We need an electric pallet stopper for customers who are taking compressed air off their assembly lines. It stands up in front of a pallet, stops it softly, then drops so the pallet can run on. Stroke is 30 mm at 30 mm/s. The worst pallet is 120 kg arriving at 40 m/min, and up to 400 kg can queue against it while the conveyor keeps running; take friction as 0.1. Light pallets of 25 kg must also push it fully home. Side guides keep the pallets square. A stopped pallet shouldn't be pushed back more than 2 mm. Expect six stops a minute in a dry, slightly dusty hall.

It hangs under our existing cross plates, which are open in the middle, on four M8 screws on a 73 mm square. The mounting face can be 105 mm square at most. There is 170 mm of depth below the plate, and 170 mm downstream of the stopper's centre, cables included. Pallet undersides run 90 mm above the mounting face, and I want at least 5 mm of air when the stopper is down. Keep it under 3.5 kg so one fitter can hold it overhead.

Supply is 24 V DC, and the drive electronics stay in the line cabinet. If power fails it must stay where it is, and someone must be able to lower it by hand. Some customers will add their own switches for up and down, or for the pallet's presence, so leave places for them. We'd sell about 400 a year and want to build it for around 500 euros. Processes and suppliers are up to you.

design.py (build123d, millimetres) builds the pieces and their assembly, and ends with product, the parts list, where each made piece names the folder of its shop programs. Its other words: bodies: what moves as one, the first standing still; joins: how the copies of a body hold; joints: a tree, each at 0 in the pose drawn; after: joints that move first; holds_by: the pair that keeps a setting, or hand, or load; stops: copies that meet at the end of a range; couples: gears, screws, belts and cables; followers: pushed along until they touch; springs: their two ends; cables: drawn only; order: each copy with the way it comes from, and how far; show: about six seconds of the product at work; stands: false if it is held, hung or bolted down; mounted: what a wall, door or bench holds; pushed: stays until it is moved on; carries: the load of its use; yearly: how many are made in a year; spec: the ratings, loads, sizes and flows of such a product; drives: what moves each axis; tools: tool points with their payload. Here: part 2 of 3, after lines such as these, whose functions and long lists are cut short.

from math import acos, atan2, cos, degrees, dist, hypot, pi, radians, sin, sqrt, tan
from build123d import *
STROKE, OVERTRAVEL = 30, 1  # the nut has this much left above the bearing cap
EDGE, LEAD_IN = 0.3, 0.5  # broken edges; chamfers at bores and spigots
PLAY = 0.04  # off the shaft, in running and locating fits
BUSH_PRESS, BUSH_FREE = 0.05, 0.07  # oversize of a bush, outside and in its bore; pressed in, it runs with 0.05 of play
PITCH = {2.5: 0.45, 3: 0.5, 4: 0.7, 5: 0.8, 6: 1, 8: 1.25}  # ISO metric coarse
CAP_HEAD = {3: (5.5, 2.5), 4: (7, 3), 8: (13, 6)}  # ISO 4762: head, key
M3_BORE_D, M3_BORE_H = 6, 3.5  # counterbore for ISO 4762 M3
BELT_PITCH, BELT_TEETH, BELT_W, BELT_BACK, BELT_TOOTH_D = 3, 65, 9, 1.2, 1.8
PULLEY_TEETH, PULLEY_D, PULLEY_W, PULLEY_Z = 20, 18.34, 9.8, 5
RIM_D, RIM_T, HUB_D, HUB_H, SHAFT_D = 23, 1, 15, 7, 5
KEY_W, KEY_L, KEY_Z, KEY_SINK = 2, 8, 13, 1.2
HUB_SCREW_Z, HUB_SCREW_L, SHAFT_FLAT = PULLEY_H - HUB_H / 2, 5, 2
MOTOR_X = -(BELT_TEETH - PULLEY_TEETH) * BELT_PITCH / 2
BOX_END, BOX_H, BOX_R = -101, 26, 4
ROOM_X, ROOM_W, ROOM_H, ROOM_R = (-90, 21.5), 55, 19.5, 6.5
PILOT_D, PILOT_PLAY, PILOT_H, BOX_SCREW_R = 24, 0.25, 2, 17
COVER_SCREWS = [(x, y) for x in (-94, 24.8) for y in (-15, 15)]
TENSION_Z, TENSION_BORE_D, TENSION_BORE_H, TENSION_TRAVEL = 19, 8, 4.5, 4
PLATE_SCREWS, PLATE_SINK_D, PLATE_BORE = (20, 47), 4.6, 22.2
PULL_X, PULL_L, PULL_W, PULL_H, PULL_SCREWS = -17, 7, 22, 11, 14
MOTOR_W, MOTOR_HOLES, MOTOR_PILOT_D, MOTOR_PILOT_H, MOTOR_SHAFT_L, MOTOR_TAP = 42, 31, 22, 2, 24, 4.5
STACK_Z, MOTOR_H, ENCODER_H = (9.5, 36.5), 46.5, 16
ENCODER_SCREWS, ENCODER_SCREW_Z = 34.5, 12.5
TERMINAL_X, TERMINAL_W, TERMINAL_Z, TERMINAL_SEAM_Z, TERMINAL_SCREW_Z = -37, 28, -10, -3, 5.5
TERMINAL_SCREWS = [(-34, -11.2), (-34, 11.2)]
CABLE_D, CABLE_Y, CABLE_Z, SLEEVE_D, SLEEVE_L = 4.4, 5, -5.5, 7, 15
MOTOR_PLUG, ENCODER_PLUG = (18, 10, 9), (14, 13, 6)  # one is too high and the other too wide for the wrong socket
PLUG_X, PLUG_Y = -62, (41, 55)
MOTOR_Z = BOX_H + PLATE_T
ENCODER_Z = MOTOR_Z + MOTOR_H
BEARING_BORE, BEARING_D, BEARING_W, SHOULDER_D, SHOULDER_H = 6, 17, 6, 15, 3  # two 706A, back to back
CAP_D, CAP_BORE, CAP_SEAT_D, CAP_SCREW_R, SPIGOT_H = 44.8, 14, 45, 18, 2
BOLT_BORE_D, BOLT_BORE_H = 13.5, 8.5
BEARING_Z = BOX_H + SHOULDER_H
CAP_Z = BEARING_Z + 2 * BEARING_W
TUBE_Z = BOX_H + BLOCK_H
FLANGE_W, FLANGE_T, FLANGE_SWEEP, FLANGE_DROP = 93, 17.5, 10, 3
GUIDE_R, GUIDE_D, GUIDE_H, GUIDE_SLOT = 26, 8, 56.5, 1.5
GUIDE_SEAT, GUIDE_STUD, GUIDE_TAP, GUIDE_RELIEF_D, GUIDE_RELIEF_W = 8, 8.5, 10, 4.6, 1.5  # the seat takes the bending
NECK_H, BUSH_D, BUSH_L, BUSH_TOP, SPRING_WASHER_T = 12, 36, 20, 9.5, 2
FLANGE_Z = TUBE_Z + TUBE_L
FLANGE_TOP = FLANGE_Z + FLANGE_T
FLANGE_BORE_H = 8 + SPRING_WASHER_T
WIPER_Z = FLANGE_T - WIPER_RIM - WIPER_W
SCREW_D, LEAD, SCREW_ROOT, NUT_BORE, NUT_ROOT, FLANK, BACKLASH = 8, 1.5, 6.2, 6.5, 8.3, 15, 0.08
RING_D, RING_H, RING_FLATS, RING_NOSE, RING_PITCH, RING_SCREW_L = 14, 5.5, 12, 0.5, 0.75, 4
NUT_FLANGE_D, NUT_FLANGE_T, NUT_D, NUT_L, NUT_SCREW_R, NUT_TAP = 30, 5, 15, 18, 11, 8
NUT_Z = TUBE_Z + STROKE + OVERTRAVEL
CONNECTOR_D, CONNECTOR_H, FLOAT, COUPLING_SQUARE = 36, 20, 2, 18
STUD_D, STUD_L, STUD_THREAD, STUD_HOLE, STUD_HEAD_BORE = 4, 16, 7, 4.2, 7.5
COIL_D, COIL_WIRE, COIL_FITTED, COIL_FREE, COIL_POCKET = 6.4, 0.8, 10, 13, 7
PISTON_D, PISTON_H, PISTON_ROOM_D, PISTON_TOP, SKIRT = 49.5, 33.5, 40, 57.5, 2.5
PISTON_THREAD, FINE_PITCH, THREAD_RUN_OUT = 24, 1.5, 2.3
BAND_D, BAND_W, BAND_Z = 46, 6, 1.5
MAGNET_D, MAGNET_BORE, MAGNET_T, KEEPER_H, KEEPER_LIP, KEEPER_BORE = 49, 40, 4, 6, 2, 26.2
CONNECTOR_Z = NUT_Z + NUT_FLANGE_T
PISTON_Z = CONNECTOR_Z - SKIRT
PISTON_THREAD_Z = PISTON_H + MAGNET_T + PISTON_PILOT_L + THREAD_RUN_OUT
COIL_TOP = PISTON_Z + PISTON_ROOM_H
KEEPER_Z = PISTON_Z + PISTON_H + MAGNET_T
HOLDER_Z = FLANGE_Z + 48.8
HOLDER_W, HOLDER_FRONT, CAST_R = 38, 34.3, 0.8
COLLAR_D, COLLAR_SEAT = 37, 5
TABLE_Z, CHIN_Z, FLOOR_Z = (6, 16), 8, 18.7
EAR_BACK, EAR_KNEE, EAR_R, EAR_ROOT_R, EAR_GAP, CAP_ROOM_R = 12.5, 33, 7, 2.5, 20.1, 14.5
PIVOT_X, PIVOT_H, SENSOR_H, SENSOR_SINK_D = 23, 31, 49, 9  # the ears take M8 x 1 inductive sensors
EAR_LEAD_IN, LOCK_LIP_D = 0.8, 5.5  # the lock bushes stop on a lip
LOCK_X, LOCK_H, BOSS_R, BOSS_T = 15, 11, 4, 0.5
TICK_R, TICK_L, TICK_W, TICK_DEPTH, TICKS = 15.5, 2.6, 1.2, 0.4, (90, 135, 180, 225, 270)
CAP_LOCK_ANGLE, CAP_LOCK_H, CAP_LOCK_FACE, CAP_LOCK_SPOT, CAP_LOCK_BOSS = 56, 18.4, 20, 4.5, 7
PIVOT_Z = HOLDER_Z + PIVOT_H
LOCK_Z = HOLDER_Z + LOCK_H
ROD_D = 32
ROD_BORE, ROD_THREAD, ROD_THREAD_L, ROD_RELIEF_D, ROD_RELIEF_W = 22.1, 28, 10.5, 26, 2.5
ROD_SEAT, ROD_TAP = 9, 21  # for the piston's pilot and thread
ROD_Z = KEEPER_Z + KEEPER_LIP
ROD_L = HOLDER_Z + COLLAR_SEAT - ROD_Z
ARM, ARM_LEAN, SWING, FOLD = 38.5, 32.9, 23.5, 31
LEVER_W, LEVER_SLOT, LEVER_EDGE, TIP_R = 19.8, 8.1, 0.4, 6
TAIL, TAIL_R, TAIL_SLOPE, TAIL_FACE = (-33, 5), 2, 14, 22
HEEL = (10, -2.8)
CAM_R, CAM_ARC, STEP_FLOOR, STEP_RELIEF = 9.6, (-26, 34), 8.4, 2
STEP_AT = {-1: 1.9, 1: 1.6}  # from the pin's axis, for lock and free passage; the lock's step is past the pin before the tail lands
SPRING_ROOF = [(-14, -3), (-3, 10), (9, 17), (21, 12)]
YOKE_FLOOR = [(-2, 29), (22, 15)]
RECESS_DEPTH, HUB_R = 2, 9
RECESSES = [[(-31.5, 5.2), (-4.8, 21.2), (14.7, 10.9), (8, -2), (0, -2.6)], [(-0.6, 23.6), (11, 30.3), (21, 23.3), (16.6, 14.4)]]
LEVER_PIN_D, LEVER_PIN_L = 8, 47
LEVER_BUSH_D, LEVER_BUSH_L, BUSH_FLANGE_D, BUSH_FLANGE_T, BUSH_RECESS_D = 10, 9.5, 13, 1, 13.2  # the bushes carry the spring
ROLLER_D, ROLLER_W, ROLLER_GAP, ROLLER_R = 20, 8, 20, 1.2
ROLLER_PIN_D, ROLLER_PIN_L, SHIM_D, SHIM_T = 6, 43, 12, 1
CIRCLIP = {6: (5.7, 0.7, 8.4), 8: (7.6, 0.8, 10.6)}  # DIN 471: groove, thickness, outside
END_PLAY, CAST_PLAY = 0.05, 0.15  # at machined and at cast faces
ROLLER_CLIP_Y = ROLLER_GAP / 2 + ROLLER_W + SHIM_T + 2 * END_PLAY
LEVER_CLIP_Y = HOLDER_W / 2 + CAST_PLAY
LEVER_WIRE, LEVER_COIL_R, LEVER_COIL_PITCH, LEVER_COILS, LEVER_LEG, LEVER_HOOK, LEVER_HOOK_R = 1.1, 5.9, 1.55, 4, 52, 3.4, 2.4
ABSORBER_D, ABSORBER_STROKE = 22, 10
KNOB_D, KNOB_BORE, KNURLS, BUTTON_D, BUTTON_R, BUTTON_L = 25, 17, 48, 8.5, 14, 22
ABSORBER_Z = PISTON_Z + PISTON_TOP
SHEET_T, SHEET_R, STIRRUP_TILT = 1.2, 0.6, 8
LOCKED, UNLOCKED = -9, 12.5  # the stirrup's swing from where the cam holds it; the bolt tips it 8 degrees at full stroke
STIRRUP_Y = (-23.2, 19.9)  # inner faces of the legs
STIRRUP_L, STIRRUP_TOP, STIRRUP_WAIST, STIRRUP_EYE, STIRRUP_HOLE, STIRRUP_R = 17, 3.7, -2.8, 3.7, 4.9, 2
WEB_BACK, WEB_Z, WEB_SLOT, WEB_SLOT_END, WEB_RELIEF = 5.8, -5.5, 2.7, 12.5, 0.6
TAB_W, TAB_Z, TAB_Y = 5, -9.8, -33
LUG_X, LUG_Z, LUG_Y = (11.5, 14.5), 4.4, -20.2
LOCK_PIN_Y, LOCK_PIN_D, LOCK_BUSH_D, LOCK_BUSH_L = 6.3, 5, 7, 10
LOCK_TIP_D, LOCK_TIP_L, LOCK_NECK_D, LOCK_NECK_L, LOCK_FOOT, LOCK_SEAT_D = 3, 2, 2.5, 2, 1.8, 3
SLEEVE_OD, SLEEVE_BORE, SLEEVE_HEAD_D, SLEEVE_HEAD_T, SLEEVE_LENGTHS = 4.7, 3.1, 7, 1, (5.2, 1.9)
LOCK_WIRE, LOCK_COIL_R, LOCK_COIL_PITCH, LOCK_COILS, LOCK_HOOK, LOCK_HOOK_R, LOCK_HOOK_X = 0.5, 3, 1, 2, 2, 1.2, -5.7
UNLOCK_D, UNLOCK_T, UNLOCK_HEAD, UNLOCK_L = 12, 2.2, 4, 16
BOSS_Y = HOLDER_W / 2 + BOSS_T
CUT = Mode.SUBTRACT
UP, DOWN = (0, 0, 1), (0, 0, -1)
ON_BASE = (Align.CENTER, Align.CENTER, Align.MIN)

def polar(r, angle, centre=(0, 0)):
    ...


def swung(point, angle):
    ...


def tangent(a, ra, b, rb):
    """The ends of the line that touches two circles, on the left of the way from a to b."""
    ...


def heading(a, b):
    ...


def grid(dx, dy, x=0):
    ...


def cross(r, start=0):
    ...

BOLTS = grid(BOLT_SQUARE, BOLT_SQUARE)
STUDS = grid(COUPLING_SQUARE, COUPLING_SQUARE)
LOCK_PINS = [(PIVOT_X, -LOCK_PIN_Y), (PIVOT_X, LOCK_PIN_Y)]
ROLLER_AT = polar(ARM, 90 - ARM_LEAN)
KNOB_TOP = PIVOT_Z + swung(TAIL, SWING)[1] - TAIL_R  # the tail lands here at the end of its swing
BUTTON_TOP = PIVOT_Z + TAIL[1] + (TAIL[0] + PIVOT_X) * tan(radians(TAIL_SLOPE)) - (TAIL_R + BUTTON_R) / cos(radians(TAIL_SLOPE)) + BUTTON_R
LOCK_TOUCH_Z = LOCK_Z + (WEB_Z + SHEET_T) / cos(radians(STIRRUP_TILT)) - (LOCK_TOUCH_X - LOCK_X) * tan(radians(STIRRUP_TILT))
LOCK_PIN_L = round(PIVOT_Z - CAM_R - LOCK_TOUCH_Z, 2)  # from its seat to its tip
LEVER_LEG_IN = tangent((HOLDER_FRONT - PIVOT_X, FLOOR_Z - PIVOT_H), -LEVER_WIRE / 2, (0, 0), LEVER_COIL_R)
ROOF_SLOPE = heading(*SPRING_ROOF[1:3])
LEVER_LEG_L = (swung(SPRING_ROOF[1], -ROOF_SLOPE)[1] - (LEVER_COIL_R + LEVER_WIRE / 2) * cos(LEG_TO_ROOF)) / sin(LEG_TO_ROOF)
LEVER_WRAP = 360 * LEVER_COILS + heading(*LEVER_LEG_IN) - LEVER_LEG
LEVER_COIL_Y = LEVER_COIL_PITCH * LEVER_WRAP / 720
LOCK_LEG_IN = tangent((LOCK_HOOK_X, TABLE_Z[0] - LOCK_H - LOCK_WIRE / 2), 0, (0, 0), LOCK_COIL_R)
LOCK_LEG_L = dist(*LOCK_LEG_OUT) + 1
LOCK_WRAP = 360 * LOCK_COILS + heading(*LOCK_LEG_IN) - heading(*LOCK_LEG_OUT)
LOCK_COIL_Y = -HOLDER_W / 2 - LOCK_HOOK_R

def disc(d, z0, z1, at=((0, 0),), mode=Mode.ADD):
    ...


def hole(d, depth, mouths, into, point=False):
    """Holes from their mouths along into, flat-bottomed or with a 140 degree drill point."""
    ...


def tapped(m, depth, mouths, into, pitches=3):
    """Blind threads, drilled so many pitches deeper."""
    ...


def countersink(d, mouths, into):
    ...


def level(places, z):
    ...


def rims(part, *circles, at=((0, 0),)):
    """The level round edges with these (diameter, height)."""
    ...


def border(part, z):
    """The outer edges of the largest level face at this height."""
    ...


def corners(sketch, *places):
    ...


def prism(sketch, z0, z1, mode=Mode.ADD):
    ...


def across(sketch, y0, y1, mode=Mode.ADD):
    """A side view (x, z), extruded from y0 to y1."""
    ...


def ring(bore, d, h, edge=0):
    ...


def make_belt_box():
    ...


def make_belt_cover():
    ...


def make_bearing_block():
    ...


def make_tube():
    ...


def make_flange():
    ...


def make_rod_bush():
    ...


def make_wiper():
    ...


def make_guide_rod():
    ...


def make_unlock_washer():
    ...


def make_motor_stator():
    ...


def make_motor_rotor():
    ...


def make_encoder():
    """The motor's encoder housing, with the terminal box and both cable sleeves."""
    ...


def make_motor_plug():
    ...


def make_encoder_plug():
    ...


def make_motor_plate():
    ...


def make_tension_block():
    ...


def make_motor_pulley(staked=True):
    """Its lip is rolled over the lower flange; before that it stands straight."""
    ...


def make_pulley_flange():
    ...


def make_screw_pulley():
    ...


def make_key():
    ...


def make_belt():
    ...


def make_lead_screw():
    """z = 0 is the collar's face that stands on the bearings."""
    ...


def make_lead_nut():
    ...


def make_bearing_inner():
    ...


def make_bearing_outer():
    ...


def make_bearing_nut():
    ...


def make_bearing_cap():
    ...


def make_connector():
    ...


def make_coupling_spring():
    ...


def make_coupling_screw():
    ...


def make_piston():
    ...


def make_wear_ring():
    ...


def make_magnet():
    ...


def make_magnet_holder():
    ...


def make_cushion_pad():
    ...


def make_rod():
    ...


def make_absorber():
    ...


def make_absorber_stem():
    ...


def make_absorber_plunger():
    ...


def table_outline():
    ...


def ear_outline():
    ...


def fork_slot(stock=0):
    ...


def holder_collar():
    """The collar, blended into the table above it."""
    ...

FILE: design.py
def holder_casting(stock):
    """The holder as cast, with stock between the ears, in the fork and in the bore."""
    with BuildPart() as p:
        prism(table_outline(), *TABLE_Z)
        across(ear_outline(), -HOLDER_W / 2, HOLDER_W / 2)
        sides = [e for e in p.edges() if abs(abs(e.center().Y) - HOLDER_W / 2) < 1e-3 and e.bounding_box().max.Z > TABLE_Z[1] + 1e-3]
        table = [e for e in border(p, TABLE_Z[1]) if e.center().X < EAR_BACK - EAR_ROOT_R - 1e-3]
        fillet(sides + table, CAST_R)
        fillet([e for e in p.edges() if (e.center() - Vector(LOCK_X + BOSS_R, 0, CHIN_Z)).length < 1e-3], CAST_R)
        add(holder_collar())
        with BuildSketch(Plane.XZ):
            with Locations((LOCK_X, LOCK_H)):
                Circle(BOSS_R)
                Rectangle(2 * BOSS_R, LOCK_H - TABLE_Z[0], align=(Align.CENTER, Align.MAX))
        extrude(amount=BOSS_Y, both=True)
        with BuildSketch(Plane.YZ.rotated((0, 0, CAP_LOCK_ANGLE))):  # boss of the absorber's lock screw
            with Locations((0, TABLE_Z[1])):
                SlotCenterToCenter(2 * (CAP_LOCK_H - TABLE_Z[1]), CAP_LOCK_BOSS, rotation=90)
        extrude(amount=CAP_LOCK_FACE)
        with Locations((PIVOT_X, 0, FLOOR_Z + stock)):
            Box(HOLDER_W, EAR_GAP - 2 * stock, SENSOR_H, align=ON_BASE, mode=CUT)
        with BuildSketch(Plane.XZ) as room:
            Polygon((0, TABLE_Z[1]), (CAP_ROOM_R, TABLE_Z[1]), (CAP_ROOM_R, PIVOT_H), (0, PIVOT_H), align=None)
            fillet(room.vertices().group_by(Axis.X)[-1], CAST_R)
        revolve(axis=Axis.Z, mode=CUT)
        prism(fork_slot(stock), *TABLE_Z, CUT)
        disc(ROD_THREAD - FINE_PITCH - 2 * stock, 0, TABLE_Z[1], mode=CUT)
        with BuildSketch(Plane.XY.offset(TABLE_Z[1])):  # damping scale
            with Locations(*[Rot(0, 0, a) * Pos(TICK_R, 0) for a in TICKS]):
                SlotOverall(TICK_L, TICK_W)
        extrude(amount=-TICK_DEPTH, mode=CUT)
    return p.part


def make_lever_holder():
    out, funnel = (*polar(1, CAP_LOCK_ANGLE), 0), (EAR_GAP / 2 + EAR_LEAD_IN) * sqrt(2)
    with BuildPart() as p:
        add(holder_casting(0))
        disc(ROD_THREAD, 0, TABLE_Z[1], mode=CUT)
        disc(ROD_D, 0, COLLAR_SEAT, mode=CUT)
        chamfer(rims(p, (ROD_D, 0)), LEAD_IN)
        with Locations((PIVOT_X, 0, SENSOR_H + EAR_R)):
            Box(HOLDER_W, funnel, funnel, rotation=(45, 0, 0), mode=CUT)  # leads the lever in between the ears
        disc(LOCK_LIP_D, CHIN_Z, FLOOR_Z, LOCK_PINS, CUT)
        disc(LOCK_BUSH_D, CHIN_Z, CHIN_Z + LOCK_BUSH_L, LOCK_PINS, CUT)
        disc(LOCK_BUSH_D + 2 * EDGE, TABLE_Z[0], CHIN_Z, LOCK_PINS, CUT)
        countersink(LOCK_BUSH_D + 2 * EDGE, level(LOCK_PINS, CHIN_Z), UP)
        hole(LEVER_PIN_D, HOLDER_W, [(PIVOT_X, -HOLDER_W / 2, PIVOT_H)], (0, 1, 0))
        hole(8, HOLDER_W, [(PIVOT_X, -HOLDER_W / 2, SENSOR_H)], (0, 1, 0))
        for side in (-1, 1):
            countersink(LEVER_PIN_D + 2 * EDGE, [(PIVOT_X, side * HOLDER_W / 2, PIVOT_H)], (0, -side, 0))
            countersink(SENSOR_SINK_D, [(PIVOT_X, side * HOLDER_W / 2, SENSOR_H)], (0, -side, 0))
            tapped(3, 7, [(LOCK_X, side * BOSS_Y, LOCK_H)], (0, -side, 0))
        hole(5, GUIDE_R, [(0, 0, LOCK_H)], (-1, 0, 0))
        hole(4, CAP_LOCK_FACE, [(0, 0, CAP_LOCK_H)], out)
        hole(CAP_LOCK_SPOT, HOLDER_W, [(*polar(CAP_LOCK_FACE, CAP_LOCK_ANGLE), CAP_LOCK_H)], out)
    return p.part


def lever_outline():
    back, front = tangent(TAIL, TAIL_R, ROLLER_AT, TIP_R), tangent(ROLLER_AT, TIP_R, HEEL, 0)
    under = polar(TAIL_R, -90 - TAIL_SLOPE, TAIL)
    cam = [polar(CAM_R, a - 90) for a in CAM_ARC]
    with BuildSketch() as s:
        with BuildLine():
            Polyline(under, polar(TAIL_FACE, -TAIL_SLOPE, under), cam[0])
            ThreePointArc(cam[0], (0, -CAM_R), cam[1])
            Polyline(cam[1], HEEL, front[0])
            ThreePointArc(front[0], polar(TIP_R, 45, ROLLER_AT), back[1])
            Line(back[1], back[0])
            ThreePointArc(back[0], polar(TAIL_R, 180, TAIL), under)
        make_face()
        fillet(corners(s, polar(TAIL_FACE, -TAIL_SLOPE, under), *cam, HEEL), TAIL_R)
    return s.sketch


def lever_recesses():
    with BuildSketch() as s:
        for points in RECESSES:
            Polygon(*points[::-1], align=None)
        Circle(HUB_R, mode=CUT)
        fillet(s.vertices(), CAST_R)
    return s.sketch


def lever_slots():
    """The room for the spring, open downward, and the yoke, open upward."""
    with BuildSketch() as room:
        Polygon((SPRING_ROOF[0][0], -ARM), (SPRING_ROOF[-1][0], -ARM), *SPRING_ROOF[::-1], align=None)
        fillet(corners(room, *SPRING_ROOF[1:3]), 5)
    with BuildSketch() as yoke:
        Polygon(*YOKE_FLOOR, (ARM, YOKE_FLOOR[1][1]), (ARM, 2 * ARM), (YOKE_FLOOR[0][0], 2 * ARM), align=None)
    slots = []
    for side_view in (room, yoke):
        with BuildPart() as p:
            across(side_view.sketch, -LEVER_SLOT / 2, LEVER_SLOT / 2)
            fillet(p.edges().filter_by(Plane.XZ), 0.6)
        slots.append(p.part)
    return slots


def lock_step(side):
    """The notch that a pin rises into: side -1 with the lever home, side 1 with it folded down."""
    with BuildSketch() as s:
        with Locations(Rot(0, 0, FOLD if side > 0 else -SWING) * Pos(-side * STEP_AT[side], -STEP_FLOOR)):
            with Locations((side * 5, -2.5)):
                Rectangle(10, 5)
            with Locations((side * STEP_RELIEF / 2, 0)):
                Circle(STEP_RELIEF / 2)
    return s.sketch


def lever_casting(stock):
    """The lever as cast, with stock on both sides."""
    half = LEVER_W / 2
    with BuildPart() as p:
        across(lever_outline(), -half - stock, half + stock)
        for side in (-1, 1):
            across(lever_recesses(), side * (half - RECESS_DEPTH), side * LEVER_W, CUT)
        floors = [f for f in p.faces().filter_by(Plane.XZ) if abs(f.center().Y) < half - 1]
        fillet([e for f in floors for e in f.edges()], CAST_R - 0.1)
        add(lever_slots(), mode=CUT)
    return p.part


def make_lever():
    with BuildPart() as p:
        add(lever_casting(0))
        flanks = p.faces().filter_by(Plane.XZ).sort_by(Axis.Y)
        chamfer(flanks[0].outer_wire().edges() + flanks[-1].outer_wire().edges(), LEVER_EDGE)
        hole(LEVER_BUSH_D, LEVER_W, [(0, -LEVER_W / 2, 0)], (0, 1, 0))
        hole(ROLLER_PIN_D, LEVER_W, [side_point(ROLLER_AT, -LEVER_W / 2)], (0, 1, 0))
        for side in (-1, 1):
            face, into = side * LEVER_W / 2, (0, -side, 0)
            across(lock_step(side), 0, side * LEVER_W, CUT)
            hole(BUSH_RECESS_D, BUSH_FLANGE_T, [(0, face, 0)], into)
            countersink(LEVER_BUSH_D + 2 * EDGE, [(0, face - side * BUSH_FLANGE_T, 0)], into)
            countersink(ROLLER_PIN_D + 2 * EDGE, [side_point(ROLLER_AT, face)], into)
    return p.part


def make_lever_bush():
    """z = 0 is the outer face of its flange."""
    with BuildPart() as p:
        disc(BUSH_FLANGE_D, -BUSH_FLANGE_T, 0)
        disc(LEVER_BUSH_D + BUSH_PRESS, -LEVER_BUSH_L, 0)
        disc(LEVER_PIN_D + BUSH_FREE, -LEVER_BUSH_L, 0, mode=CUT)
        chamfer(rims(p, (LEVER_BUSH_D + BUSH_PRESS, -LEVER_BUSH_L)), LEAD_IN)
        chamfer(rims(p, (LEVER_PIN_D + BUSH_FREE, 0), (LEVER_PIN_D + BUSH_FREE, -LEVER_BUSH_L)), EDGE)
    return p.part


def grooved_pin(d, length, clip_at):
    groove, thickness, _ = CIRCLIP[d]
    with BuildPart() as p:
        disc(d - PLAY, -length / 2, length / 2)
        chamfer(p.edges().filter_by(GeomType.CIRCLE), LEAD_IN)
        with Locations((0, 0, clip_at - END_PLAY), (0, 0, -clip_at - thickness - END_PLAY)):
            add(ring(groove, d, thickness + 2 * END_PLAY), mode=CUT)
    return p.part


def make_lever_pin():
    return grooved_pin(LEVER_PIN_D, LEVER_PIN_L, LEVER_CLIP_Y)


def make_roller_pin():
    return grooved_pin(ROLLER_PIN_D, ROLLER_PIN_L, ROLLER_CLIP_Y)


def make_roller():
    with BuildPart() as p:
        disc(ROLLER_D, 0, ROLLER_W)
        fillet(p.edges().filter_by(GeomType.CIRCLE), ROLLER_R)
        disc(ROLLER_PIN_D, 0, ROLLER_W, mode=CUT)
        chamfer(rims(p, (ROLLER_PIN_D, 0), (ROLLER_PIN_D, ROLLER_W)), EDGE)
    return p.part


def side_point(point, y):
    return Vector(point[0], y, point[1])


def coil(r, pitch, y, enter, wrap, leg):
    """Turns wound clockwise in the side view toward -y, entered on this heading, and the leg that leaves them."""
    count = 2 * round(wrap / 180)
    end, way = side_point(polar(r, enter + 90), y), side_point(polar(1, enter), 0)
    for turned in (wrap * (i + 1) / count for i in range(count)):
        arc = TangentArc(end, side_point(polar(r, enter + 90 - turned), y - pitch * turned / 360), tangent=way)
        end, way = arc @ 1, arc % 1
    Line(end, end + side_point(polar(leg, enter - wrap), 0))


def lever_spring_path():
    edge, start = LEVER_LEG_IN
    enter = heading(edge, start)
    knee = polar(LEVER_HOOK_R, 0, polar(LEVER_HOOK_R, enter + 90, edge))
    with BuildLine() as path:
        hook = Line(side_point(polar(LEVER_HOOK, -90, knee), LEVER_COIL_Y), side_point(knee, LEVER_COIL_Y))
        TangentArc(hook @ 1, side_point(edge, LEVER_COIL_Y), tangent=UP)
        Line(side_point(edge, LEVER_COIL_Y), side_point(start, LEVER_COIL_Y))
        coil(LEVER_COIL_R, LEVER_COIL_PITCH, LEVER_COIL_Y, enter, LEVER_WRAP, LEVER_LEG_L)
    return path.wire()


def lock_spring_path():
    corner, start = LOCK_LEG_IN
    enter = heading(corner, start)
    with BuildLine() as path:
        hook = Line(side_point(corner, LOCK_HOOK - HOLDER_W / 2), side_point(corner, -HOLDER_W / 2))
        knee = TangentArc(hook @ 1, side_point(polar(LOCK_HOOK_R, enter, corner), LOCK_COIL_Y), tangent=(0, -1, 0))
        Line(knee @ 1, side_point(start, LOCK_COIL_Y))
        coil(LOCK_COIL_R, LOCK_COIL_PITCH, LOCK_COIL_Y, enter, LOCK_WRAP, LOCK_LEG_L)
    return path.wire()


def wire_form(path, d):
    with BuildPart() as p:
        with BuildSketch(Plane(path @ 0, z_dir=path % 0)):
            Circle(d / 2)
        sweep(path=path)
    return p.part


def make_lever_spring():
    return wire_form(lever_spring_path(), LEVER_WIRE)


def make_lock_spring():
    return wire_form(lock_spring_path(), LOCK_WIRE)


def stirrup_leg(near):
    """The flat part of a leg; the near one reaches back to the unlock tab and carries the spring's lug."""
    bend, back = SHEET_R + SHEET_T, -STIRRUP_L
    front = [(WEB_BACK, STIRRUP_WAIST), (WEB_BACK, WEB_Z + bend), (STIRRUP_L, WEB_Z + bend), (STIRRUP_L, STIRRUP_TOP)]
    lug = [(LUG_X[1], STIRRUP_TOP), (LUG_X[1], LUG_Z - SHEET_R), (LUG_X[0], LUG_Z - SHEET_R), (LUG_X[0], STIRRUP_TOP)]
    arm = [(back, STIRRUP_TOP), (back, TAB_Z + bend), (back + TAB_W, TAB_Z + bend), (back + TAB_W, STIRRUP_WAIST)]
    with BuildSketch() as s:
        Polygon(*front, *(lug + arm if near else [(0, STIRRUP_TOP), (0, STIRRUP_WAIST)]), align=None)
        fillet(corners(s, front[-1], arm[0]), STIRRUP_R)
        if near:
            fillet(corners(s, arm[-1]), SHEET_T)
        Circle(STIRRUP_EYE)
        Circle(STIRRUP_HOLE / 2, mode=CUT)
    return s.sketch


def stirrup_web():
    with BuildSketch() as s:
        with Locations((WEB_BACK, STIRRUP_Y[0] + SHEET_R)):
            Rectangle(STIRRUP_L - WEB_BACK, STIRRUP_Y[1] - STIRRUP_Y[0] - 2 * SHEET_R, align=Align.MIN)
        with Locations((WEB_BACK, -LOCK_PIN_Y), (WEB_BACK, LOCK_PIN_Y)):
            SlotOverall(2 * (WEB_SLOT_END - WEB_BACK), WEB_SLOT, mode=CUT)
        with Locations((WEB_BACK + WEB_RELIEF - ROD_D / 2, 0)):  # clears the holder's collar when tipped
            Circle(ROD_D / 2, mode=CUT)
    return s.sketch


def sheet_bend(xs, y, z, sy, sz, flat_to=None):
    """A right-angle bend about the line (y, z), in the quarter (sy, sz), and the level flat that follows it."""
    with BuildSketch(Plane.YZ.offset(xs[0])) as s:
        with Locations((y, z)):
            Circle(SHEET_R + SHEET_T)
            Circle(SHEET_R, mode=CUT)
        with Locations((y + sy * SHEET_T, z + sz * SHEET_T)):
            Rectangle(2 * SHEET_T, 2 * SHEET_T, mode=Mode.INTERSECT)
        if flat_to:
            with Locations(((y + flat_to) / 2, z + sz * (SHEET_R + SHEET_T / 2))):
                Rectangle(abs(flat_to - y), SHEET_T)
    extrude(s.sketch, xs[1] - xs[0], dir=(1, 0, 0))


def make_lock_stirrup():
    near, far = STIRRUP_Y
    bend = SHEET_R + SHEET_T
    with BuildPart() as p:
        prism(stirrup_web(), WEB_Z, WEB_Z + SHEET_T)
        sheet_bend((WEB_BACK, STIRRUP_L), near + SHEET_R, WEB_Z + bend, -1, -1)
        sheet_bend((WEB_BACK, STIRRUP_L), far - SHEET_R, WEB_Z + bend, 1, -1)
        across(stirrup_leg(True), near - SHEET_T, near)
        across(stirrup_leg(False), far, far + SHEET_T)
        sheet_bend((-STIRRUP_L, TAB_W - STIRRUP_L), near - bend, TAB_Z + bend, 1, -1, TAB_Y)
        sheet_bend(LUG_X, near + SHEET_R, LUG_Z - SHEET_R, -1, 1, LUG_Y)
    return p.part


def make_lock_pin():
    """z = 0 is the seat that the stirrup's web lifts."""
    d = LOCK_PIN_D - PLAY
    with BuildPart() as p:
        disc(d, 0, LOCK_PIN_L - LOCK_TIP_L)
        chamfer(rims(p, (d, LOCK_PIN_L - LOCK_TIP_L)), LEAD_IN)
        disc(LOCK_TIP_D, 0, LOCK_PIN_L)
        disc(LOCK_NECK_D, -LOCK_NECK_L, 0)
        disc(d, -LOCK_NECK_L - LOCK_FOOT, -LOCK_NECK_L)
        chamfer(rims(p, (d, 0), (d, -LOCK_NECK_L)), (d - LOCK_SEAT_D) / 2)
    return p.part


def make_lock_bush():
    with BuildPart() as p:
        add(ring(LOCK_PIN_D + BUSH_FREE, LOCK_BUSH_D + BUSH_PRESS, LOCK_BUSH_L))
        chamfer(rims(p, (LOCK_BUSH_D + BUSH_PRESS, LOCK_BUSH_L)), LEAD_IN)
        chamfer(rims(p, (LOCK_PIN_D + BUSH_FREE, 0)), EDGE)
    return p.part


def collar(length):
    with BuildPart() as p:
        disc(SLEEVE_OD, 0, length)
        disc(SLEEVE_HEAD_D, length, length + SLEEVE_HEAD_T)
        chamfer(rims(p, (SLEEVE_OD, 0)), 0.2)
        disc(SLEEVE_BORE, 0, length + SLEEVE_HEAD_T, mode=CUT)
    return p.part


def make_long_collar():
    return collar(SLEEVE_LENGTHS[0])


def make_short_collar():
    return collar(SLEEVE_LENGTHS[1])


# ---------------------------------------------------------------- standard parts

def socket(key, top, depth):
    with BuildSketch() as s:
        RegularPolygon(key / 2, 6, major_radius=False)
    prism(s.sketch, top - depth, top, CUT)


def shank(m, length):
    disc(m, 0.1 * m - length, 0)
    with Locations((0, 0, -length)):
        Cone(0.4 * m, m / 2, 0.1 * m, align=ON_BASE)


def cap_screw(m, length):
    head, key = CAP_HEAD[m]
    with BuildPart() as p:
        shank(m, length)
        disc(head, 0, m)
        chamfer(rims(p, (head, m)), 0.09 * m)
        socket(key, m, 0.55 * m)
    return p.part


def sunk_screw(m, length):
    with BuildPart() as p:
        shank(m, length)
        Cone(m / 2, 1.12 * m, 0.62 * m, align=(Align.CENTER, Align.CENTER, Align.MAX))
        socket(2, 0, 1.3)
    return p.part


def set_screw(m, length):
    with BuildPart() as p:
        shank(m, length)
        socket(m / 2, 0, 0.4 * m)
    return p.part


def pan_screw(m, length):
    head, height = {2.5: (5, 2.1), 3: (5.6, 2.4)}[m]
    with BuildPart() as p:
        shank(m, length)
        disc(head, 0, height)
        fillet(rims(p, (head, height)), height / 2)
        for angle in (0, 90):
            with Locations(Pos(0, 0, height) * Rot(0, 0, angle)):
                Box(m, m / 4, height, mode=CUT)
    return p.part


def make_unlock_bolt():
    with BuildPart() as p:
        disc(11.6, 0, UNLOCK_HEAD)
        chamfer(p.edges().filter_by(GeomType.CIRCLE), 0.7)
        with BuildSketch():
            RegularPolygon(5, 6, major_radius=False)
        extrude(amount=UNLOCK_HEAD, mode=Mode.INTERSECT)
        shank(6, UNLOCK_L)
    return p.part


def spring_washer(bore, d, t):
    with BuildPart() as p:
        add(ring(bore, d, t))
        Box(d, 0.4, t, align=(Align.MIN, Align.CENTER, Align.MIN), mode=CUT)
    return p.part


def circlip(d):
    groove, thickness, outside = CIRCLIP[d]
    eyes = [(outside / 2, -0.17 * d), (outside / 2, 0.17 * d)]
    with BuildPart() as p:
        disc(outside, 0, thickness)
        disc(0.3 * d, 0, thickness, eyes)
        disc(groove, 0, thickness, mode=CUT)
        disc(0.15 * d, 0, thickness, eyes, CUT)
        Box(outside, 0.08 * d, thickness, align=(Align.MIN, Align.CENTER, Align.MIN), mode=CUT)
    return p.part


def facing(at, way):
    """A place whose z axis points this way."""
    return Plane(at, z_dir=way).location


if __name__ == "__main__":
    m8x25, m4x12, m3x6, m3x8, m3x16 = cap_screw(8, 25), cap_screw(4, 12), cap_screw(3, 6), cap_screw(3, 8), cap_screw(3, 16)
    sunk_m3x8, sunk_m3x10 = sunk_screw(3, 8), sunk_screw(3, 10)
    hub_screw, ring_screw = set_screw(3, HUB_SCREW_L), set_screw(3, RING_SCREW_L)
    encoder_screw, terminal_screw = pan_screw(2.5, 16), pan_screw(2.5, 6)
    inner, outer = make_bearing_inner(), make_bearing_outer()
    coupling_spring, coupling_screw = make_coupling_spring(), make_coupling_screw()
    roller, shim = make_roller(), ring(ROLLER_PIN_D, SHIM_D, SHIM_T)
    lever_bush, lock_bush = make_lever_bush(), make_lock_bush()
    roller_clip, lever_clip = circlip(ROLLER_PIN_D), circlip(LEVER_PIN_D)
    washer_m8, washer_m3 = spring_washer(8.1, 12.7, SPRING_WASHER_T), spring_washer(3.1, 5.6, 1)

    motor, encoder = Pos(MOTOR_X, 0, MOTOR_Z), Pos(MOTOR_X, 0, ENCODER_Z)
    pivot, lock = Pos(PIVOT_X, 0, PIVOT_Z), Pos(LOCK_X, 0, LOCK_Z)
    axle = pivot * Pos(ROLLER_AT[0], 0, ROLLER_AT[1])
    near, far = sides = Rot(90, 0, 0), Rot(-90, 0, 0)  # z points out to -y, to +y
    collar_faces = [side * Pos(0, 0, BOSS_Y + length + SLEEVE_HEAD_T) for side, length in zip(sides, SLEEVE_LENGTHS)]
    hub_tips = [(MOTOR_X, SHAFT_FLAT, 0), (MOTOR_X, SHAFT_D / 2, 90), (0, SHAFT_D / 2, 0), (0, SHAFT_D / 2, 90)]

    assembly = Compound(children=[
        Location() * make_belt_box(),  # Belt box-1
        Location() * make_belt_cover(),  # Belt cover-1
        *[facing(at, DOWN) * sunk_m3x8 for at in level(COVER_SCREWS, 0.04)],  # Cover screw
        Pos(0, 0, BOX_H) * make_bearing_block(),  # Bearing block-1
        *[facing(at, DOWN) * m4x12 for at in level(cross(BOX_SCREW_R), ROOM_H)],  # Box screw
        Pos(0, 0, TUBE_Z) * make_tube(),  # Tube-1
        *[facing(at, DOWN) * m8x25 for at in level(BOLTS, BOX_H + BOLT_BORE_H)],  # Block bolt
        Pos(0, 0, FLANGE_Z) * make_flange(),  # Flange-1
        *[Pos(at) * washer_m8 for at in level(BOLTS, FLANGE_TOP - FLANGE_BORE_H)],  # Flange washer
        *[Pos(at) * m8x25 for at in level(BOLTS, FLANGE_TOP - FLANGE_BORE_H + SPRING_WASHER_T)],  # Flange bolt
        Pos(0, 0, FLANGE_Z + BUSH_TOP - BUSH_L) * make_rod_bush(),  # Rod bush-1
        Pos(0, 0, FLANGE_Z + WIPER_Z) * make_wiper(),  # Wiper-1
        Pos(-GUIDE_R, 0, FLANGE_TOP - GUIDE_SEAT) * make_guide_rod(),  # Guide rod-1
        Pos(0, -GUIDE_R, FLANGE_TOP) * make_unlock_washer(),  # Unlock washer-1
        Pos(0, -GUIDE_R, FLANGE_TOP + UNLOCK_T) * Rot(0, 0, 20) * make_unlock_bolt(),  # Unlock bolt-1

        Pos(MOTOR_X, 0, BOX_H) * make_motor_plate(),  # Motor plate-1
        *[facing(at, DOWN) * m4x12 for at in level(grid(*PLATE_SCREWS, MOTOR_X), ROOM_H)],  # Plate screw
        Pos(MOTOR_X + PULL_X, 0, BOX_H) * make_tension_block(),  # Tension block-1
        *[facing((MOTOR_X + PULL_X, s * PULL_SCREWS / 2, BOX_H - PULL_H), DOWN) * m3x16 for s in (-1, 1)],  # Tension block screw
        facing((BOX_END + TENSION_BORE_H, 0, TENSION_Z), (-1, 0, 0)) * cap_screw(4, 16),  # Tension screw-1
        motor * make_motor_stator(),  # Motor stator-1
        motor * make_motor_rotor(),  # Motor rotor-1
        *[facing(at, DOWN) * m3x6 for at in level(grid(MOTOR_HOLES, MOTOR_HOLES, MOTOR_X), BOX_H + M3_BORE_H)],  # Motor screw
        encoder * make_encoder(),  # Encoder-1
        *[encoder * Pos(at) * encoder_screw for at in level(grid(ENCODER_SCREWS, ENCODER_SCREWS), ENCODER_SCREW_Z)],  # Encoder screw
        *[encoder * Pos(at) * terminal_screw for at in level(TERMINAL_SCREWS, TERMINAL_SCREW_Z)],  # Outlet screw
        Pos(PLUG_X, PLUG_Y[0], 0) * make_motor_plug(),  # Motor plug-1
        Pos(PLUG_X, PLUG_Y[1], 0) * make_encoder_plug(),  # Encoder plug-1
        Pos(MOTOR_X, 0, PULLEY_Z) * make_motor_pulley(),  # Motor pulley-1
        Pos(MOTOR_X, 0, PULLEY_Z - RIM_T) * make_pulley_flange(),  # Pulley flange-1
        Pos(0, 0, PULLEY_Z) * make_screw_pulley(),  # Screw pulley-1
        *[facing((*polar(r + HUB_SCREW_L, a, (x, 0)), PULLEY_Z + HUB_SCREW_Z), (*polar(1, a), 0)) * hub_screw for x, r, a in hub_tips],  # Hub screw
        Pos(KEY_SINK - SHAFT_D / 2, 0, KEY_Z) * make_key(),  # Key-1
        Pos(0, 0, PULLEY_Z + (PULLEY_W - BELT_W) / 2) * make_belt(),  # Belt-1

        Pos(0, 0, CAP_Z) * make_lead_screw(),  # Lead screw-1
        *[Pos(0, 0, BEARING_Z + i * BEARING_W) * inner for i in range(2)],  # Bearing inner ring
        *[Pos(0, 0, BEARING_Z + i * BEARING_W) * outer for i in range(2)],  # Bearing outer ring
        Pos(0, 0, BEARING_Z - RING_H) * make_bearing_nut(),  # Bearing nut-1
        *[facing((s * (BEARING_BORE / 2 + RING_SCREW_L), 0, BEARING_Z - (RING_H + RING_NOSE) / 2), (s, 0, 0)) * ring_screw for s in (-1, 1)],  # Bearing nut screw
        Pos(0, 0, CAP_Z) * make_bearing_cap(),  # Bearing cap-1

        *[Pos(at) * sunk_m3x10 for at in level(cross(CAP_SCREW_R, 45), TUBE_Z - 0.04)],  # Cap screw
        Pos(0, 0, NUT_Z) * make_lead_nut(),  # Lead nut-1
        *[facing(at, DOWN) * m3x8 for at in level(cross(NUT_SCREW_R), NUT_Z + M3_BORE_H)],  # Nut screw
        Pos(0, 0, CONNECTOR_Z) * make_connector(),  # Connector-1
        *[Pos(at) * coupling_spring for at in level(STUDS, COIL_TOP - COIL_FITTED)],  # Coupling spring
        *[facing(at, DOWN) * coupling_screw for at in level(STUDS, COIL_TOP - STUD_L)],  # Coupling screw
        Pos(0, 0, PISTON_Z) * make_piston(),  # Piston-1
        Pos(0, 0, PISTON_Z + BAND_Z + END_PLAY) * Rot(0, 0, 90) * make_wear_ring(),  # Wear ring-1
        Pos(0, 0, PISTON_Z + PISTON_H) * make_magnet(),  # Magnet-1
        Pos(0, 0, KEEPER_Z) * make_magnet_holder(),  # Magnet holder-1
        Pos(0, 0, KEEPER_Z + KEEPER_H) * make_cushion_pad(),  # Cushion pad-1
        Pos(0, 0, ROD_Z) * make_rod(),  # Rod-1
        Pos(0, 0, ABSORBER_Z) * make_absorber(),  # Absorber-1
        Pos(0, 0, ABSORBER_Z) * make_absorber_stem(),  # Absorber stem-1
        Pos(0, 0, BUTTON_TOP) * make_absorber_plunger(),  # Absorber plunger-1

        Pos(0, 0, HOLDER_Z) * make_lever_holder(),  # Lever holder-1
        facing((-ROD_THREAD / 2 - 6, 0, LOCK_Z), (-1, 0, 0)) * set_screw(5, 6),  # Holder set screw-1
        facing((*polar(KNOB_D / 2 + 8, CAP_LOCK_ANGLE), HOLDER_Z + CAP_LOCK_H), (*polar(1, CAP_LOCK_ANGLE), 0)) * set_screw(4, 8),  # Absorber set screw-1
        pivot * make_lever(),  # Lever-1
        *[pivot * side * Pos(0, 0, LEVER_W / 2) * lever_bush for side in sides],  # Lever bush
        pivot * near * make_lever_pin(),  # Lever pin-1
        *[pivot * side * Pos(0, 0, LEVER_CLIP_Y) * Rot(0, 0, -60) * lever_clip for side in sides],  # Lever circlip
        pivot * make_lever_spring(),  # Lever spring-1
        axle * near * make_roller_pin(),  # Roller pin-1
        *[axle * side * Pos(0, 0, ROLLER_GAP / 2) * roller for side in sides],  # Roller
        *[axle * side * Pos(0, 0, ROLLER_CLIP_Y - SHIM_T) * shim for side in sides],  # Roller washer
        *[axle * side * Pos(0, 0, ROLLER_CLIP_Y) * Rot(0, 0, 160) * roller_clip for side in sides],  # Roller circlip
        lock * Rot(0, STIRRUP_TILT, 0) * make_lock_stirrup(),  # Lock stirrup-1
        lock * make_lock_spring(),  # Lock spring-1
        Pos(PIVOT_X, -LOCK_PIN_Y, LOCK_TOUCH_Z) * make_lock_pin(),  # Lock pin-1
        *[Pos(at) * lock_bush for at in level(LOCK_PINS, HOLDER_Z + CHIN_Z)],  # Lock bush
        lock * near * Pos(0, 0, BOSS_Y) * make_long_collar(),  # Long collar-1
        lock * far * Pos(0, 0, BOSS_Y) * make_short_collar(),  # Short collar-1
        *[lock * face * washer_m3 for face in collar_faces],  # Pivot washer
        lock * collar_faces[0] * Pos(0, 0, 1) * Rot(0, 0, 30) * pan_screw(3, 12),  # Long pivot screw-1
        lock * collar_faces[1] * Pos(0, 0, 1) * pan_screw(3, 8),  # Short pivot screw-1
    ])


ALU, STEEL, FREE_STEEL = "aluminium 6061-T6", "steel C45", "free-cutting steel 11SMnPb30"
SILVER, NICKEL, BLACK, STAINLESS = "anodised aluminium", "nickel", "blackened steel", "stainless steel"
PATCH = ", with locking patch"
STEPPER = "stepper motor 42 mm NEMA 17, 24 V 2 A 0.59 N m, with 4000 pulse encoder and index, leads and plugs"
DAMPER = "adjustable hydraulic shock absorber 22 mm, 10 mm stroke, 35 J, with hardened plunger and 20 N return spring"
THRUST_PAIR = "angular contact ball bearing 706A 6x17x6, matched back to back with light preload, greased"


def made(name, material, finish, **more):
    return {name: {"folder": name.lower().replace(" ", "_"), "material": material, "finish": finish, **more}}


def bought(name, what, finish, **more):
    return {name: {"bought": what, "finish": finish, **more}}


def thread(male, d, pitch, z0, z1, at=((0, 0),)):
    return [{"male": male, "d": d, "pitch": pitch, "from": [x, y, z0], "to": [x, y, z1]} for x, y in at]


def copies(name, count):
    return [f"{name}-{i + 1}" for i in range(count)]


def put(what, way=None, travel=30, **more):
    step = {"put": [what] if isinstance(what, str) else what, **more}
    return step | {"from": list(way), "travel": travel} if way else step


def from_both_sides(name):
    return [put(f"{name}-1", NEAR, 20), put(f"{name}-2", FAR, 20)]


def tab_on_bolt(swing):
    """The lift at which the stirrup's tab, at this swing, comes down to the unlock bolt."""
    tab = min(swung((x - STIRRUP_L, TAB_Z), -STIRRUP_TILT - swing)[1] for x in (0, TAB_W))
    return round(FLANGE_TOP + UNLOCK_T + UNLOCK_HEAD - LOCK_Z - tab + 0.2, 1)


def spring_ends(path, x, z, *bodies):
    return {end: [body, list(path @ t + Vector(x, 0, z))] for end, t, body in zip(("from", "to"), (0, 1), bodies)}


NEAR, FAR, BACK, FRONT = (0, -1, 0), (0, 1, 0), (-1, 0, 0), (1, 0, 0)
ROLLER_CENTRE = [PIVOT_X + ROLLER_AT[0], 0, PIVOT_Z + ROLLER_AT[1]]
OUTLET_X, OUTLET_Z = MOTOR_X + TERMINAL_X - SLEEVE_L, ENCODER_Z + CABLE_Z
PUSH = 390  # N: 400 kg of pallets at a friction coefficient of 0.1
BRAKING = 2000  # N: 120 kg at 40 m/min and the conveyor's push on it are 28.4 J over 14.6 mm; the absorber takes 32 J in that swing

product = {
    "name": "Electric pallet stopper, size 50, 30 mm stroke, with lever lock",
    "yearly": 400,
    "pieces": {
        **made("Belt box", ALU, SILVER),
        **made("Belt cover", "aluminium 5052-H32", SILVER),
        **made("Bearing block", ALU, SILVER),
        **made("Tube", "aluminium 6063-T6", SILVER),
        **made("Flange", ALU, SILVER, threads=thread(False, 6, 1, FLANGE_T - GUIDE_SEAT, FLANGE_T - GUIDE_SEAT - GUIDE_TAP, cross(GUIDE_R))),
        **made("Guide rod", STEEL, "chrome", threads=thread(True, 6, 1, -GUIDE_RELIEF_W, -GUIDE_STUD)),
        **made("Unlock washer", FREE_STEEL, NICKEL),
        **made("Motor plate", ALU, SILVER),
        **made("Tension block", ALU, SILVER),
        **made("Motor pulley", ALU, "aluminium", set=True),
        **made("Pulley flange", "aluminium 5052-H32", "aluminium"),
        **made("Screw pulley", ALU, "aluminium"),
        **made("Lead screw", STEEL, "steel", threads=thread(True, BEARING_BORE, RING_PITCH, -2 * BEARING_W, -2 * BEARING_W - RING_H)),
        **made("Bearing nut", FREE_STEEL, BLACK, threads=thread(False, BEARING_BORE, RING_PITCH, 0, RING_H)),
        **made("Bearing cap", FREE_STEEL, BLACK),
        **made("Lead nut", "phosphor bronze", "bronze"),
        **made("Connector", ALU, SILVER),
        **made("Coupling spring", "spring steel", "steel"),
        **made("Piston", ALU, SILVER, threads=thread(True, PISTON_THREAD, FINE_PITCH, PISTON_THREAD_Z, PISTON_TOP)),
        **made("Magnet holder", ALU, SILVER),
        **made("Cushion pad", "rubber NBR", "black rubber"),
        **made("Rod", STEEL, "chrome", threads=thread(False, PISTON_THREAD, FINE_PITCH, ROD_SEAT, ROD_TAP) + thread(True, ROD_THREAD, FINE_PITCH, ROD_L + ROD_RELIEF_W, ROD_L + ROD_THREAD_L)),
        **made("Lever holder", "cast steel", NICKEL, threads=thread(False, ROD_THREAD, FINE_PITCH, COLLAR_SEAT, TABLE_Z[1])),
        **made("Lever", "alloy steel 42CrMo4", NICKEL),
        **made("Lever pin", STEEL, NICKEL),
        **made("Lever spring", "spring steel", BLACK),
        **made("Roller pin", STEEL, NICKEL),
        **made("Roller", "acetal (POM)", "white plastic"),
        **made("Lock stirrup", "steel DC01", NICKEL),
        **made("Lock spring", "spring steel", BLACK),
        **made("Lock pin", STEEL, NICKEL),  # a second one, for free passage, is packed loose and left out here
        **made("Long collar", FREE_STEEL, NICKEL),
        **made("Short collar", FREE_STEEL, NICKEL),
        **bought("Motor stator", STEPPER, "black paint", material="steel", grams=270,
                 threads=thread(False, 3, PITCH[3], 0, MOTOR_TAP, grid(MOTOR_HOLES, MOTOR_HOLES)) + thread(False, 2.5, PITCH[2.5], MOTOR_H, MOTOR_H - 6, grid(ENCODER_SCREWS, ENCODER_SCREWS))),
        **bought("Motor rotor", STEPPER, "steel", material="steel", grams=90),
        **bought("Encoder", STEPPER, "black plastic", material="PBT-GF30", grams=55, threads=thread(False, 2.5, PITCH[2.5], TERMINAL_SCREW_Z, TERMINAL_SCREW_Z - 8, TERMINAL_SCREWS)),
        **bought("Motor plug", "keyed plug, 4 poles at 4.2 mm, 24 V 5 A", "black plastic", material="PA6", grams=4),
        **bought("Encoder plug", "keyed plug, 10 poles at 2 mm, 5 V signal", "black plastic", material="PA6", grams=2),
        **bought("Absorber", DAMPER, NICKEL, material="steel", grams=150),
        **bought("Absorber stem", DAMPER, "steel", material="steel", grams=4),
        **bought("Absorber plunger", DAMPER, "steel", material="steel", grams=10),
        **bought("Belt", "timing belt HTD 195-3M-9", "black rubber", material="rubber", grams=4),
        **bought("Bearing inner ring", THRUST_PAIR, "steel", material="steel"),
        **bought("Bearing outer ring", THRUST_PAIR, "steel", material="steel"),
        **bought("Key", "parallel key DIN6885 A 2x2x8", "steel", material="steel"),
        **bought("Rod bush", "PTFE-lined, steel-backed plain bearing 32x36x20, greased", "dark grey plastic", material="PTFE", grams=31),
        **bought("Lever bush", "fibre-filled polymer flange bearing 8x10x9.5, flange 13x1, 80 MPa", "dark grey plastic", material="PA6-GF30"),
        **bought("Lock bush", "fibre-filled polymer plain bearing 5x7x10, 80 MPa", "dark grey plastic", material="PA6-GF30"),
        **bought("Wear ring", "split piston guide ring 50x46x6, bronze-filled PTFE, greased", "dark grey plastic", material="PTFE", flexible=True),
        **bought("Wiper", "rod wiper seal 32x40x5/6.5, NBR", "black rubber", material="rubber NBR"),
        **bought("Magnet", "rubber-bonded ferrite ring magnet 49x40x4", "dark grey plastic", material="ferrite", grams=9),
        **bought("Coupling screw", "shoulder screw ISO7379 4x16 M3" + PATCH, BLACK, material="steel", threads=thread(True, 3, PITCH[3], -STUD_L, -STUD_L - STUD_THREAD)),
        **bought("Roller washer", "shim washer DIN988 6x12x1", "steel", material="steel"),
        **bought("Roller circlip", "circlip DIN471 6x0.7", "steel", material="spring steel", flexible=True),
        **bought("Lever circlip", "circlip DIN471 8x0.8", "steel", material="spring steel", flexible=True),
        **bought("Flange washer", "spring washer DIN7980 8", "zinc steel", material="spring steel"),
        **bought("Pivot washer", "spring washer DIN7980 3", "zinc steel", material="spring steel"),
        **bought("Cover screw", "ISO10642 M3x8" + PATCH, STAINLESS),
        **bought("Cap screw", "ISO10642 M3x10" + PATCH, STAINLESS),
        **bought("Box screw", "ISO4762 M4x12" + PATCH, STAINLESS),
        **bought("Plate screw", "ISO4762 M4x12" + PATCH, STAINLESS),
        **bought("Block bolt", "ISO4762 M8x25" + PATCH, STAINLESS),
        **bought("Flange bolt", "ISO4762 M8x25", STAINLESS),
        **bought("Tension block screw", "ISO4762 M3x16" + PATCH, STAINLESS),
        **bought("Tension screw", "ISO4762 M4x16", BLACK),
        **bought("Motor screw", "ISO4762 M3x6" + PATCH, STAINLESS),
        **bought("Nut screw", "ISO4762 M3x8" + PATCH, BLACK),
        **bought("Unlock bolt", "ISO4017 M6x16" + PATCH, STAINLESS),
        **bought("Encoder screw", "ISO7045 M2.5x16", "zinc steel"),
        **bought("Outlet screw", "ISO7045 M2.5x6", "zinc steel"),
        **bought("Long pivot screw", "ISO7045 M3x12", NICKEL),
        **bought("Short pivot screw", "ISO7045 M3x8", NICKEL),
        **bought("Hub screw", "ISO4026 M3x5" + PATCH, STAINLESS),
        **bought("Bearing nut screw", "ISO4026 M3x4" + PATCH, STAINLESS),
        **bought("Holder set screw", "ISO4026 M5x6, brass tipped" + PATCH, BLACK),
        **bought("Absorber set screw", "ISO4026 M4x8", BLACK),
    },
    "bodies": {
        "body": ["Belt box-1"],
        "motor rotor": ["Motor rotor-1", "Motor pulley-1", "Pulley flange-1", "Hub screw-1", "Hub screw-2"],
        "screw": ["Lead screw-1", "Screw pulley-1", "Key-1", "Hub screw-3", "Hub screw-4", "Bearing nut-1", *copies("Bearing nut screw", 2), *copies("Bearing inner ring", 2)],
        "nut": ["Connector-1", "Lead nut-1", *copies("Nut screw", 4)],
        "ram": ["Rod-1", "Piston-1", "Wear ring-1", "Magnet-1", "Magnet holder-1", "Cushion pad-1", *copies("Coupling spring", 4), *copies("Coupling screw", 4),
                "Lever holder-1", "Holder set screw-1", "Absorber stem-1", "Absorber set screw-1", "Lever pin-1", *copies("Lever circlip", 2), "Lever spring-1",
                *copies("Lock bush", 2), "Lock spring-1", "Long collar-1", "Short collar-1", *copies("Pivot washer", 2), "Long pivot screw-1", "Short pivot screw-1"],
        "lever": ["Lever-1", *copies("Lever bush", 2), "Roller pin-1", *copies("Roller washer", 2), *copies("Roller circlip", 2)],
        "near roller": ["Roller-1"],
        "far roller": ["Roller-2"],
        "damper": ["Absorber-1"],
        "plunger": ["Absorber plunger-1"],
        "stirrup": ["Lock stirrup-1"],
        "lock pin": ["Lock pin-1"],
    },
    "joins": [
        ["Rod bush-1", "Flange-1", "press"],
        ["Wiper-1", "Flange-1", "snap"],
        ["Cushion pad-1", "Rod-1", "press"],  # stretched over the rod
        ["Motor pulley-1", "Pulley flange-1", "stake"],
        *[[*pair, "glue"] for pair in (("Piston-1", "Rod-1"), ("Guide rod-1", "Flange-1"))],  # thread locker
        *[[bush, "Lever-1", "press"] for bush in copies("Lever bush", 2)],
        *[[bush, "Lever holder-1", "press"] for bush in copies("Lock bush", 2)],
    ],
    "joints": [
        {"name": "lift", "type": "slide", "on": "body", "moves": "nut", "at": [0, 0, FLANGE_Z], "axis": UP, "range": [-STROKE - OVERTRAVEL, 0]},
        {"name": "float", "type": "slide", "on": "nut", "moves": "ram", "at": [0, 0, CONNECTOR_Z + CONNECTOR_H / 2], "axis": UP, "range": [-FLOAT, 0]},
        {"name": "screw", "type": "hinge", "on": "body", "moves": "screw", "at": [0, 0, BEARING_Z + BEARING_W], "axis": UP},
        {"name": "motor", "type": "hinge", "on": "body", "moves": "motor rotor", "at": [MOTOR_X, 0, MOTOR_Z], "axis": UP},
        {"name": "lever", "type": "hinge", "on": "ram", "moves": "lever", "at": [PIVOT_X, 0, PIVOT_Z], "axis": FAR, "range": [-SWING, FOLD]},  # a hand can fold it on to the holder, at 73 degrees
        {"name": "damping", "type": "hinge", "on": "ram", "moves": "damper", "at": [0, 0, HOLDER_Z], "axis": UP, "range": [TICKS[0] - TICKS[-1], 0],
         "holds_by": ["Absorber set screw-1", "Absorber-1"]},
        {"name": "absorber", "type": "slide", "on": "damper", "moves": "plunger", "at": [0, 0, KNOB_TOP], "axis": UP, "range": [-ABSORBER_STROKE, 0]},
        {"name": "near roller", "type": "hinge", "on": "lever", "moves": "near roller", "at": ROLLER_CENTRE, "axis": FAR},
        {"name": "far roller", "type": "hinge", "on": "lever", "moves": "far roller", "at": ROLLER_CENTRE, "axis": FAR},
        {"name": "lock", "type": "hinge", "on": "ram", "moves": "stirrup", "at": [LOCK_X, 0, LOCK_Z], "axis": FAR, "range": [LOCKED, UNLOCKED], "after": {"lever": -SWING}},
        {"name": "lock pin", "type": "slide", "on": "ram", "moves": "lock pin", "at": [PIVOT_X, -LOCK_PIN_Y, LOCK_Z], "axis": UP, "range": [-1.7, 1.25]},
    ],
    "stops": [
        {"joint": "lift", "at": 0, "between": ["Cushion pad-1", "Flange-1"]},
        {"joint": "lift", "at": -STROKE - OVERTRAVEL, "between": ["Lead nut-1", "Bearing cap-1"]},
        {"joint": "float", "at": 0, "between": ["Connector-1", "Coupling screw-1"]},
        {"joint": "float", "at": -FLOAT, "between": ["Connector-1", "Piston-1"]},
        {"joint": "lever", "at": -SWING, "between": ["Lever-1", "Absorber-1"]},
        {"joint": "lock", "at": LOCKED, "between": ["Lock pin-1", "Lever-1"]},
    ],
    "couples": [
        {"follows": "screw", "drive": "lift", "ratio": -360 / LEAD, "between": ["Lead screw-1", "Lead nut-1"]},
        {"follows": "motor", "drive": "screw", "ratio": 1, "between": ["Motor pulley-1", "Screw pulley-1"], "belt": "Belt-1"},
        {"follows": "lock pin", "drive": "lock", "ratio": (CAM_R - STEP_FLOOR) / LOCKED, "between": ["Lock pin-1", "Lock stirrup-1"]},  # its neck lies in the web's slot
    ],
    "followers": [
        {"joint": "lock", "between": ["Lock stirrup-1", "Unlock bolt-1"], "pushed": True},
        {"joint": "absorber", "between": ["Absorber plunger-1", "Lever-1"], "toward": 1},
    ],
    "springs": [
        *[{"copy": copy, "from": ["nut", [x, y, COIL_TOP - COIL_FITTED]], "to": ["ram", [x, y, COIL_TOP]]} for copy, (x, y) in zip(copies("Coupling spring", 4), STUDS)],
        {"copy": "Lever spring-1", **spring_ends(lever_spring_path(), PIVOT_X, PIVOT_Z, "ram", "lever")},
        {"copy": "Lock spring-1", **spring_ends(lock_spring_path(), LOCK_X, LOCK_Z, "ram", "stirrup")},
    ],
    # 0.2 N m at 1200 rpm and 0.4 N m at 600, through the 1:1 belt and the greased 1.5 mm lead at 33% efficiency; the thread locks itself.
    # The full push puts 1270 N on the bush and 880 N on the wear ring. Greased PTFE, at 0.08, then drags 210 N with wiper and rollers;
    # at half speed the drive lowers the rod up to a coefficient of 0.24.
    # It homes upward, into the coupling springs, and takes its zero from the encoder's index.
    "drives": [{"joint": "lift", "by": ["Motor stator-1", "Motor rotor-1"], "rated": 270, "peak": 550, "speed": 30}],
    "tools": [{"on": "Lever-1", "at": ROLLER_CENTRE, "payload_kg": 0}],  # it lifts nothing: pallets push it sideways
    "carries": [{"on": copies("Roller", 2), "newtons": PUSH, "way": BACK}],
    # Supply: 24 V DC, 2 A a phase, from the external controller's stepper driver; the line's stop relay cuts that rail.
    # Motor: both windings, four cores, first cable, to the motor plug.
    # Encoder: 5 V, 0.1 A from the controller; supply, return, screen and pairs for A, B and index, second cable, to the encoder plug.
    "cables": [
        {"d": CABLE_D, "finish": "black rubber", "through": [
            ["body", [OUTLET_X, -CABLE_Y, OUTLET_Z], [-1, 0, -0.25]],
            ["body", [-143, -3, 51], [-0.1, 0.25, -1]],
            ["body", [-132, 13, 25], [0.6, 0.7, -0.5]],
            ["body", [-112, 24, 16], [0.7, 0.6, -0.4]],
            ["body", [-90, PLUG_Y[0] - 2, 7], [1, 0.3, -0.2]],
            ["body", [PLUG_X, PLUG_Y[0], MOTOR_PLUG[2] / 2], FRONT]]},
        {"d": CABLE_D, "finish": "black rubber", "through": [
            ["body", [OUTLET_X, CABLE_Y, OUTLET_Z], [-1, 0, -0.5]],
            ["body", [-141, 7, 50], [-0.2, 0.25, -1]],
            ["body", [-136, 22, 24], [0.45, 0.65, -0.6]],
            ["body", [-118, 37, 12], [0.7, 0.6, -0.3]],
            ["body", [-92, PLUG_Y[1] - 2, 5], [1, 0.25, -0.1]],
            ["body", [PLUG_X, PLUG_Y[1], ENCODER_PLUG[2] / 2], FRONT]]},
    ],
    "order": [
        {"group": "spindle", "steps": [
            put("Lead screw-1"),
            put(["Bearing inner ring-2", "Bearing outer ring-2"], DOWN, 40),
            put(["Bearing inner ring-1", "Bearing outer ring-1"], DOWN, 40),
            put("Bearing nut-1", DOWN),
            put("Bearing nut screw-1", BACK, 10),
            put("Bearing nut screw-2", FRONT, 10)]},
        {"group": "ram", "steps": [
            put("Piston-1"),
            put("Wear ring-1", DOWN, 15),
            put("Magnet-1", UP),
            put("Magnet holder-1", UP),
            put("Rod-1", UP),  # 80 N m, between the piston's flats and the rod's notches
            put("Cushion pad-1", UP, 85),
            put(copies("Coupling spring", 4), DOWN),
            put("Connector-1", DOWN),
            put(copies("Coupling screw", 4), DOWN, 35),
            put("Lead nut-1", DOWN),
            put(copies("Nut screw", 4), DOWN)]},
        {"group": "flange", "steps": [put("Flange-1"), put("Rod bush-1", DOWN), put("Wiper-1", UP, 10)]},
        {"group": "motor pulley", "steps": [put("Pulley flange-1"), put("Motor pulley-1", UP, 10)]},
        {"group": "drive", "steps": [
            put(["Motor stator-1", "Motor rotor-1", "Encoder-1"]),
            put(copies("Encoder screw", 4) + copies("Outlet screw", 2), UP),  # they come fitted to the motor
            put("Motor plate-1", DOWN),
            put(copies("Motor screw", 4), DOWN),
            put("@motor pulley", DOWN),
            put("Hub screw-1", FRONT, 10),
            put("Hub screw-2", FAR, 10),
            put("Tension block-1", DOWN),
            put(copies("Tension block screw", 2), DOWN)]},
        {"group": "holder", "steps": [put("Lever holder-1"), put(copies("Lock bush", 2), DOWN)]},
        {"group": "lever", "steps": [
            put("Lever-1"),
            put("Lever spring-1", side_point(polar(1, ROOF_SLOPE - 90), 0), 35),
            *from_both_sides("Lever bush"),  # they pass into the coil and keep it in place
            put("Roller pin-1", NEAR, 40),
            *from_both_sides("Roller"),
            *from_both_sides("Roller washer"),
            *from_both_sides("Roller circlip")]},
        put("Bearing block-1"),
        put("@spindle", UP, 50),
        put("Bearing cap-1", UP, 60),
        put(copies("Cap screw", 4), UP),  # 0.5 N m, crosswise
        put("@ram", UP, 21, lead=LEAD, at=[0, 0, NUT_Z]),  # lithium grease NLGI 2 in the thread, and on wear ring, bore, rod and bush
        put("Tube-1", UP, 160),
        put(copies("Block bolt", 4), DOWN, 40),
        put("@flange", UP, 85),
        put(copies("Flange washer", 4), UP),
        put(copies("Flange bolt", 4), UP, 40),
        put("Key-1", BACK, 10),
        put("Screw pulley-1", DOWN),
        put("Hub screw-3", FRONT, 10),
        put("Hub screw-4", FAR, 10),
        put("Belt box-1", DOWN, 35),
        put(copies("Box screw", 4), DOWN, 35),
        put("@drive", UP, 35),
        put("Belt-1", in_place="wound"),  # endless: looped over the motor pulley and slid onto the other with the plate slack
        put("Tension screw-1", BACK),
        put(copies("Plate screw", 4), DOWN, 35),
        put("Belt cover-1", DOWN, 10),
        put(copies("Cover screw", 4), DOWN, 15),
        put("@holder", UP),  # 80 N m, with a face spanner through its bore in the rod's notches; the ram is then turned until the fork stands over its seat
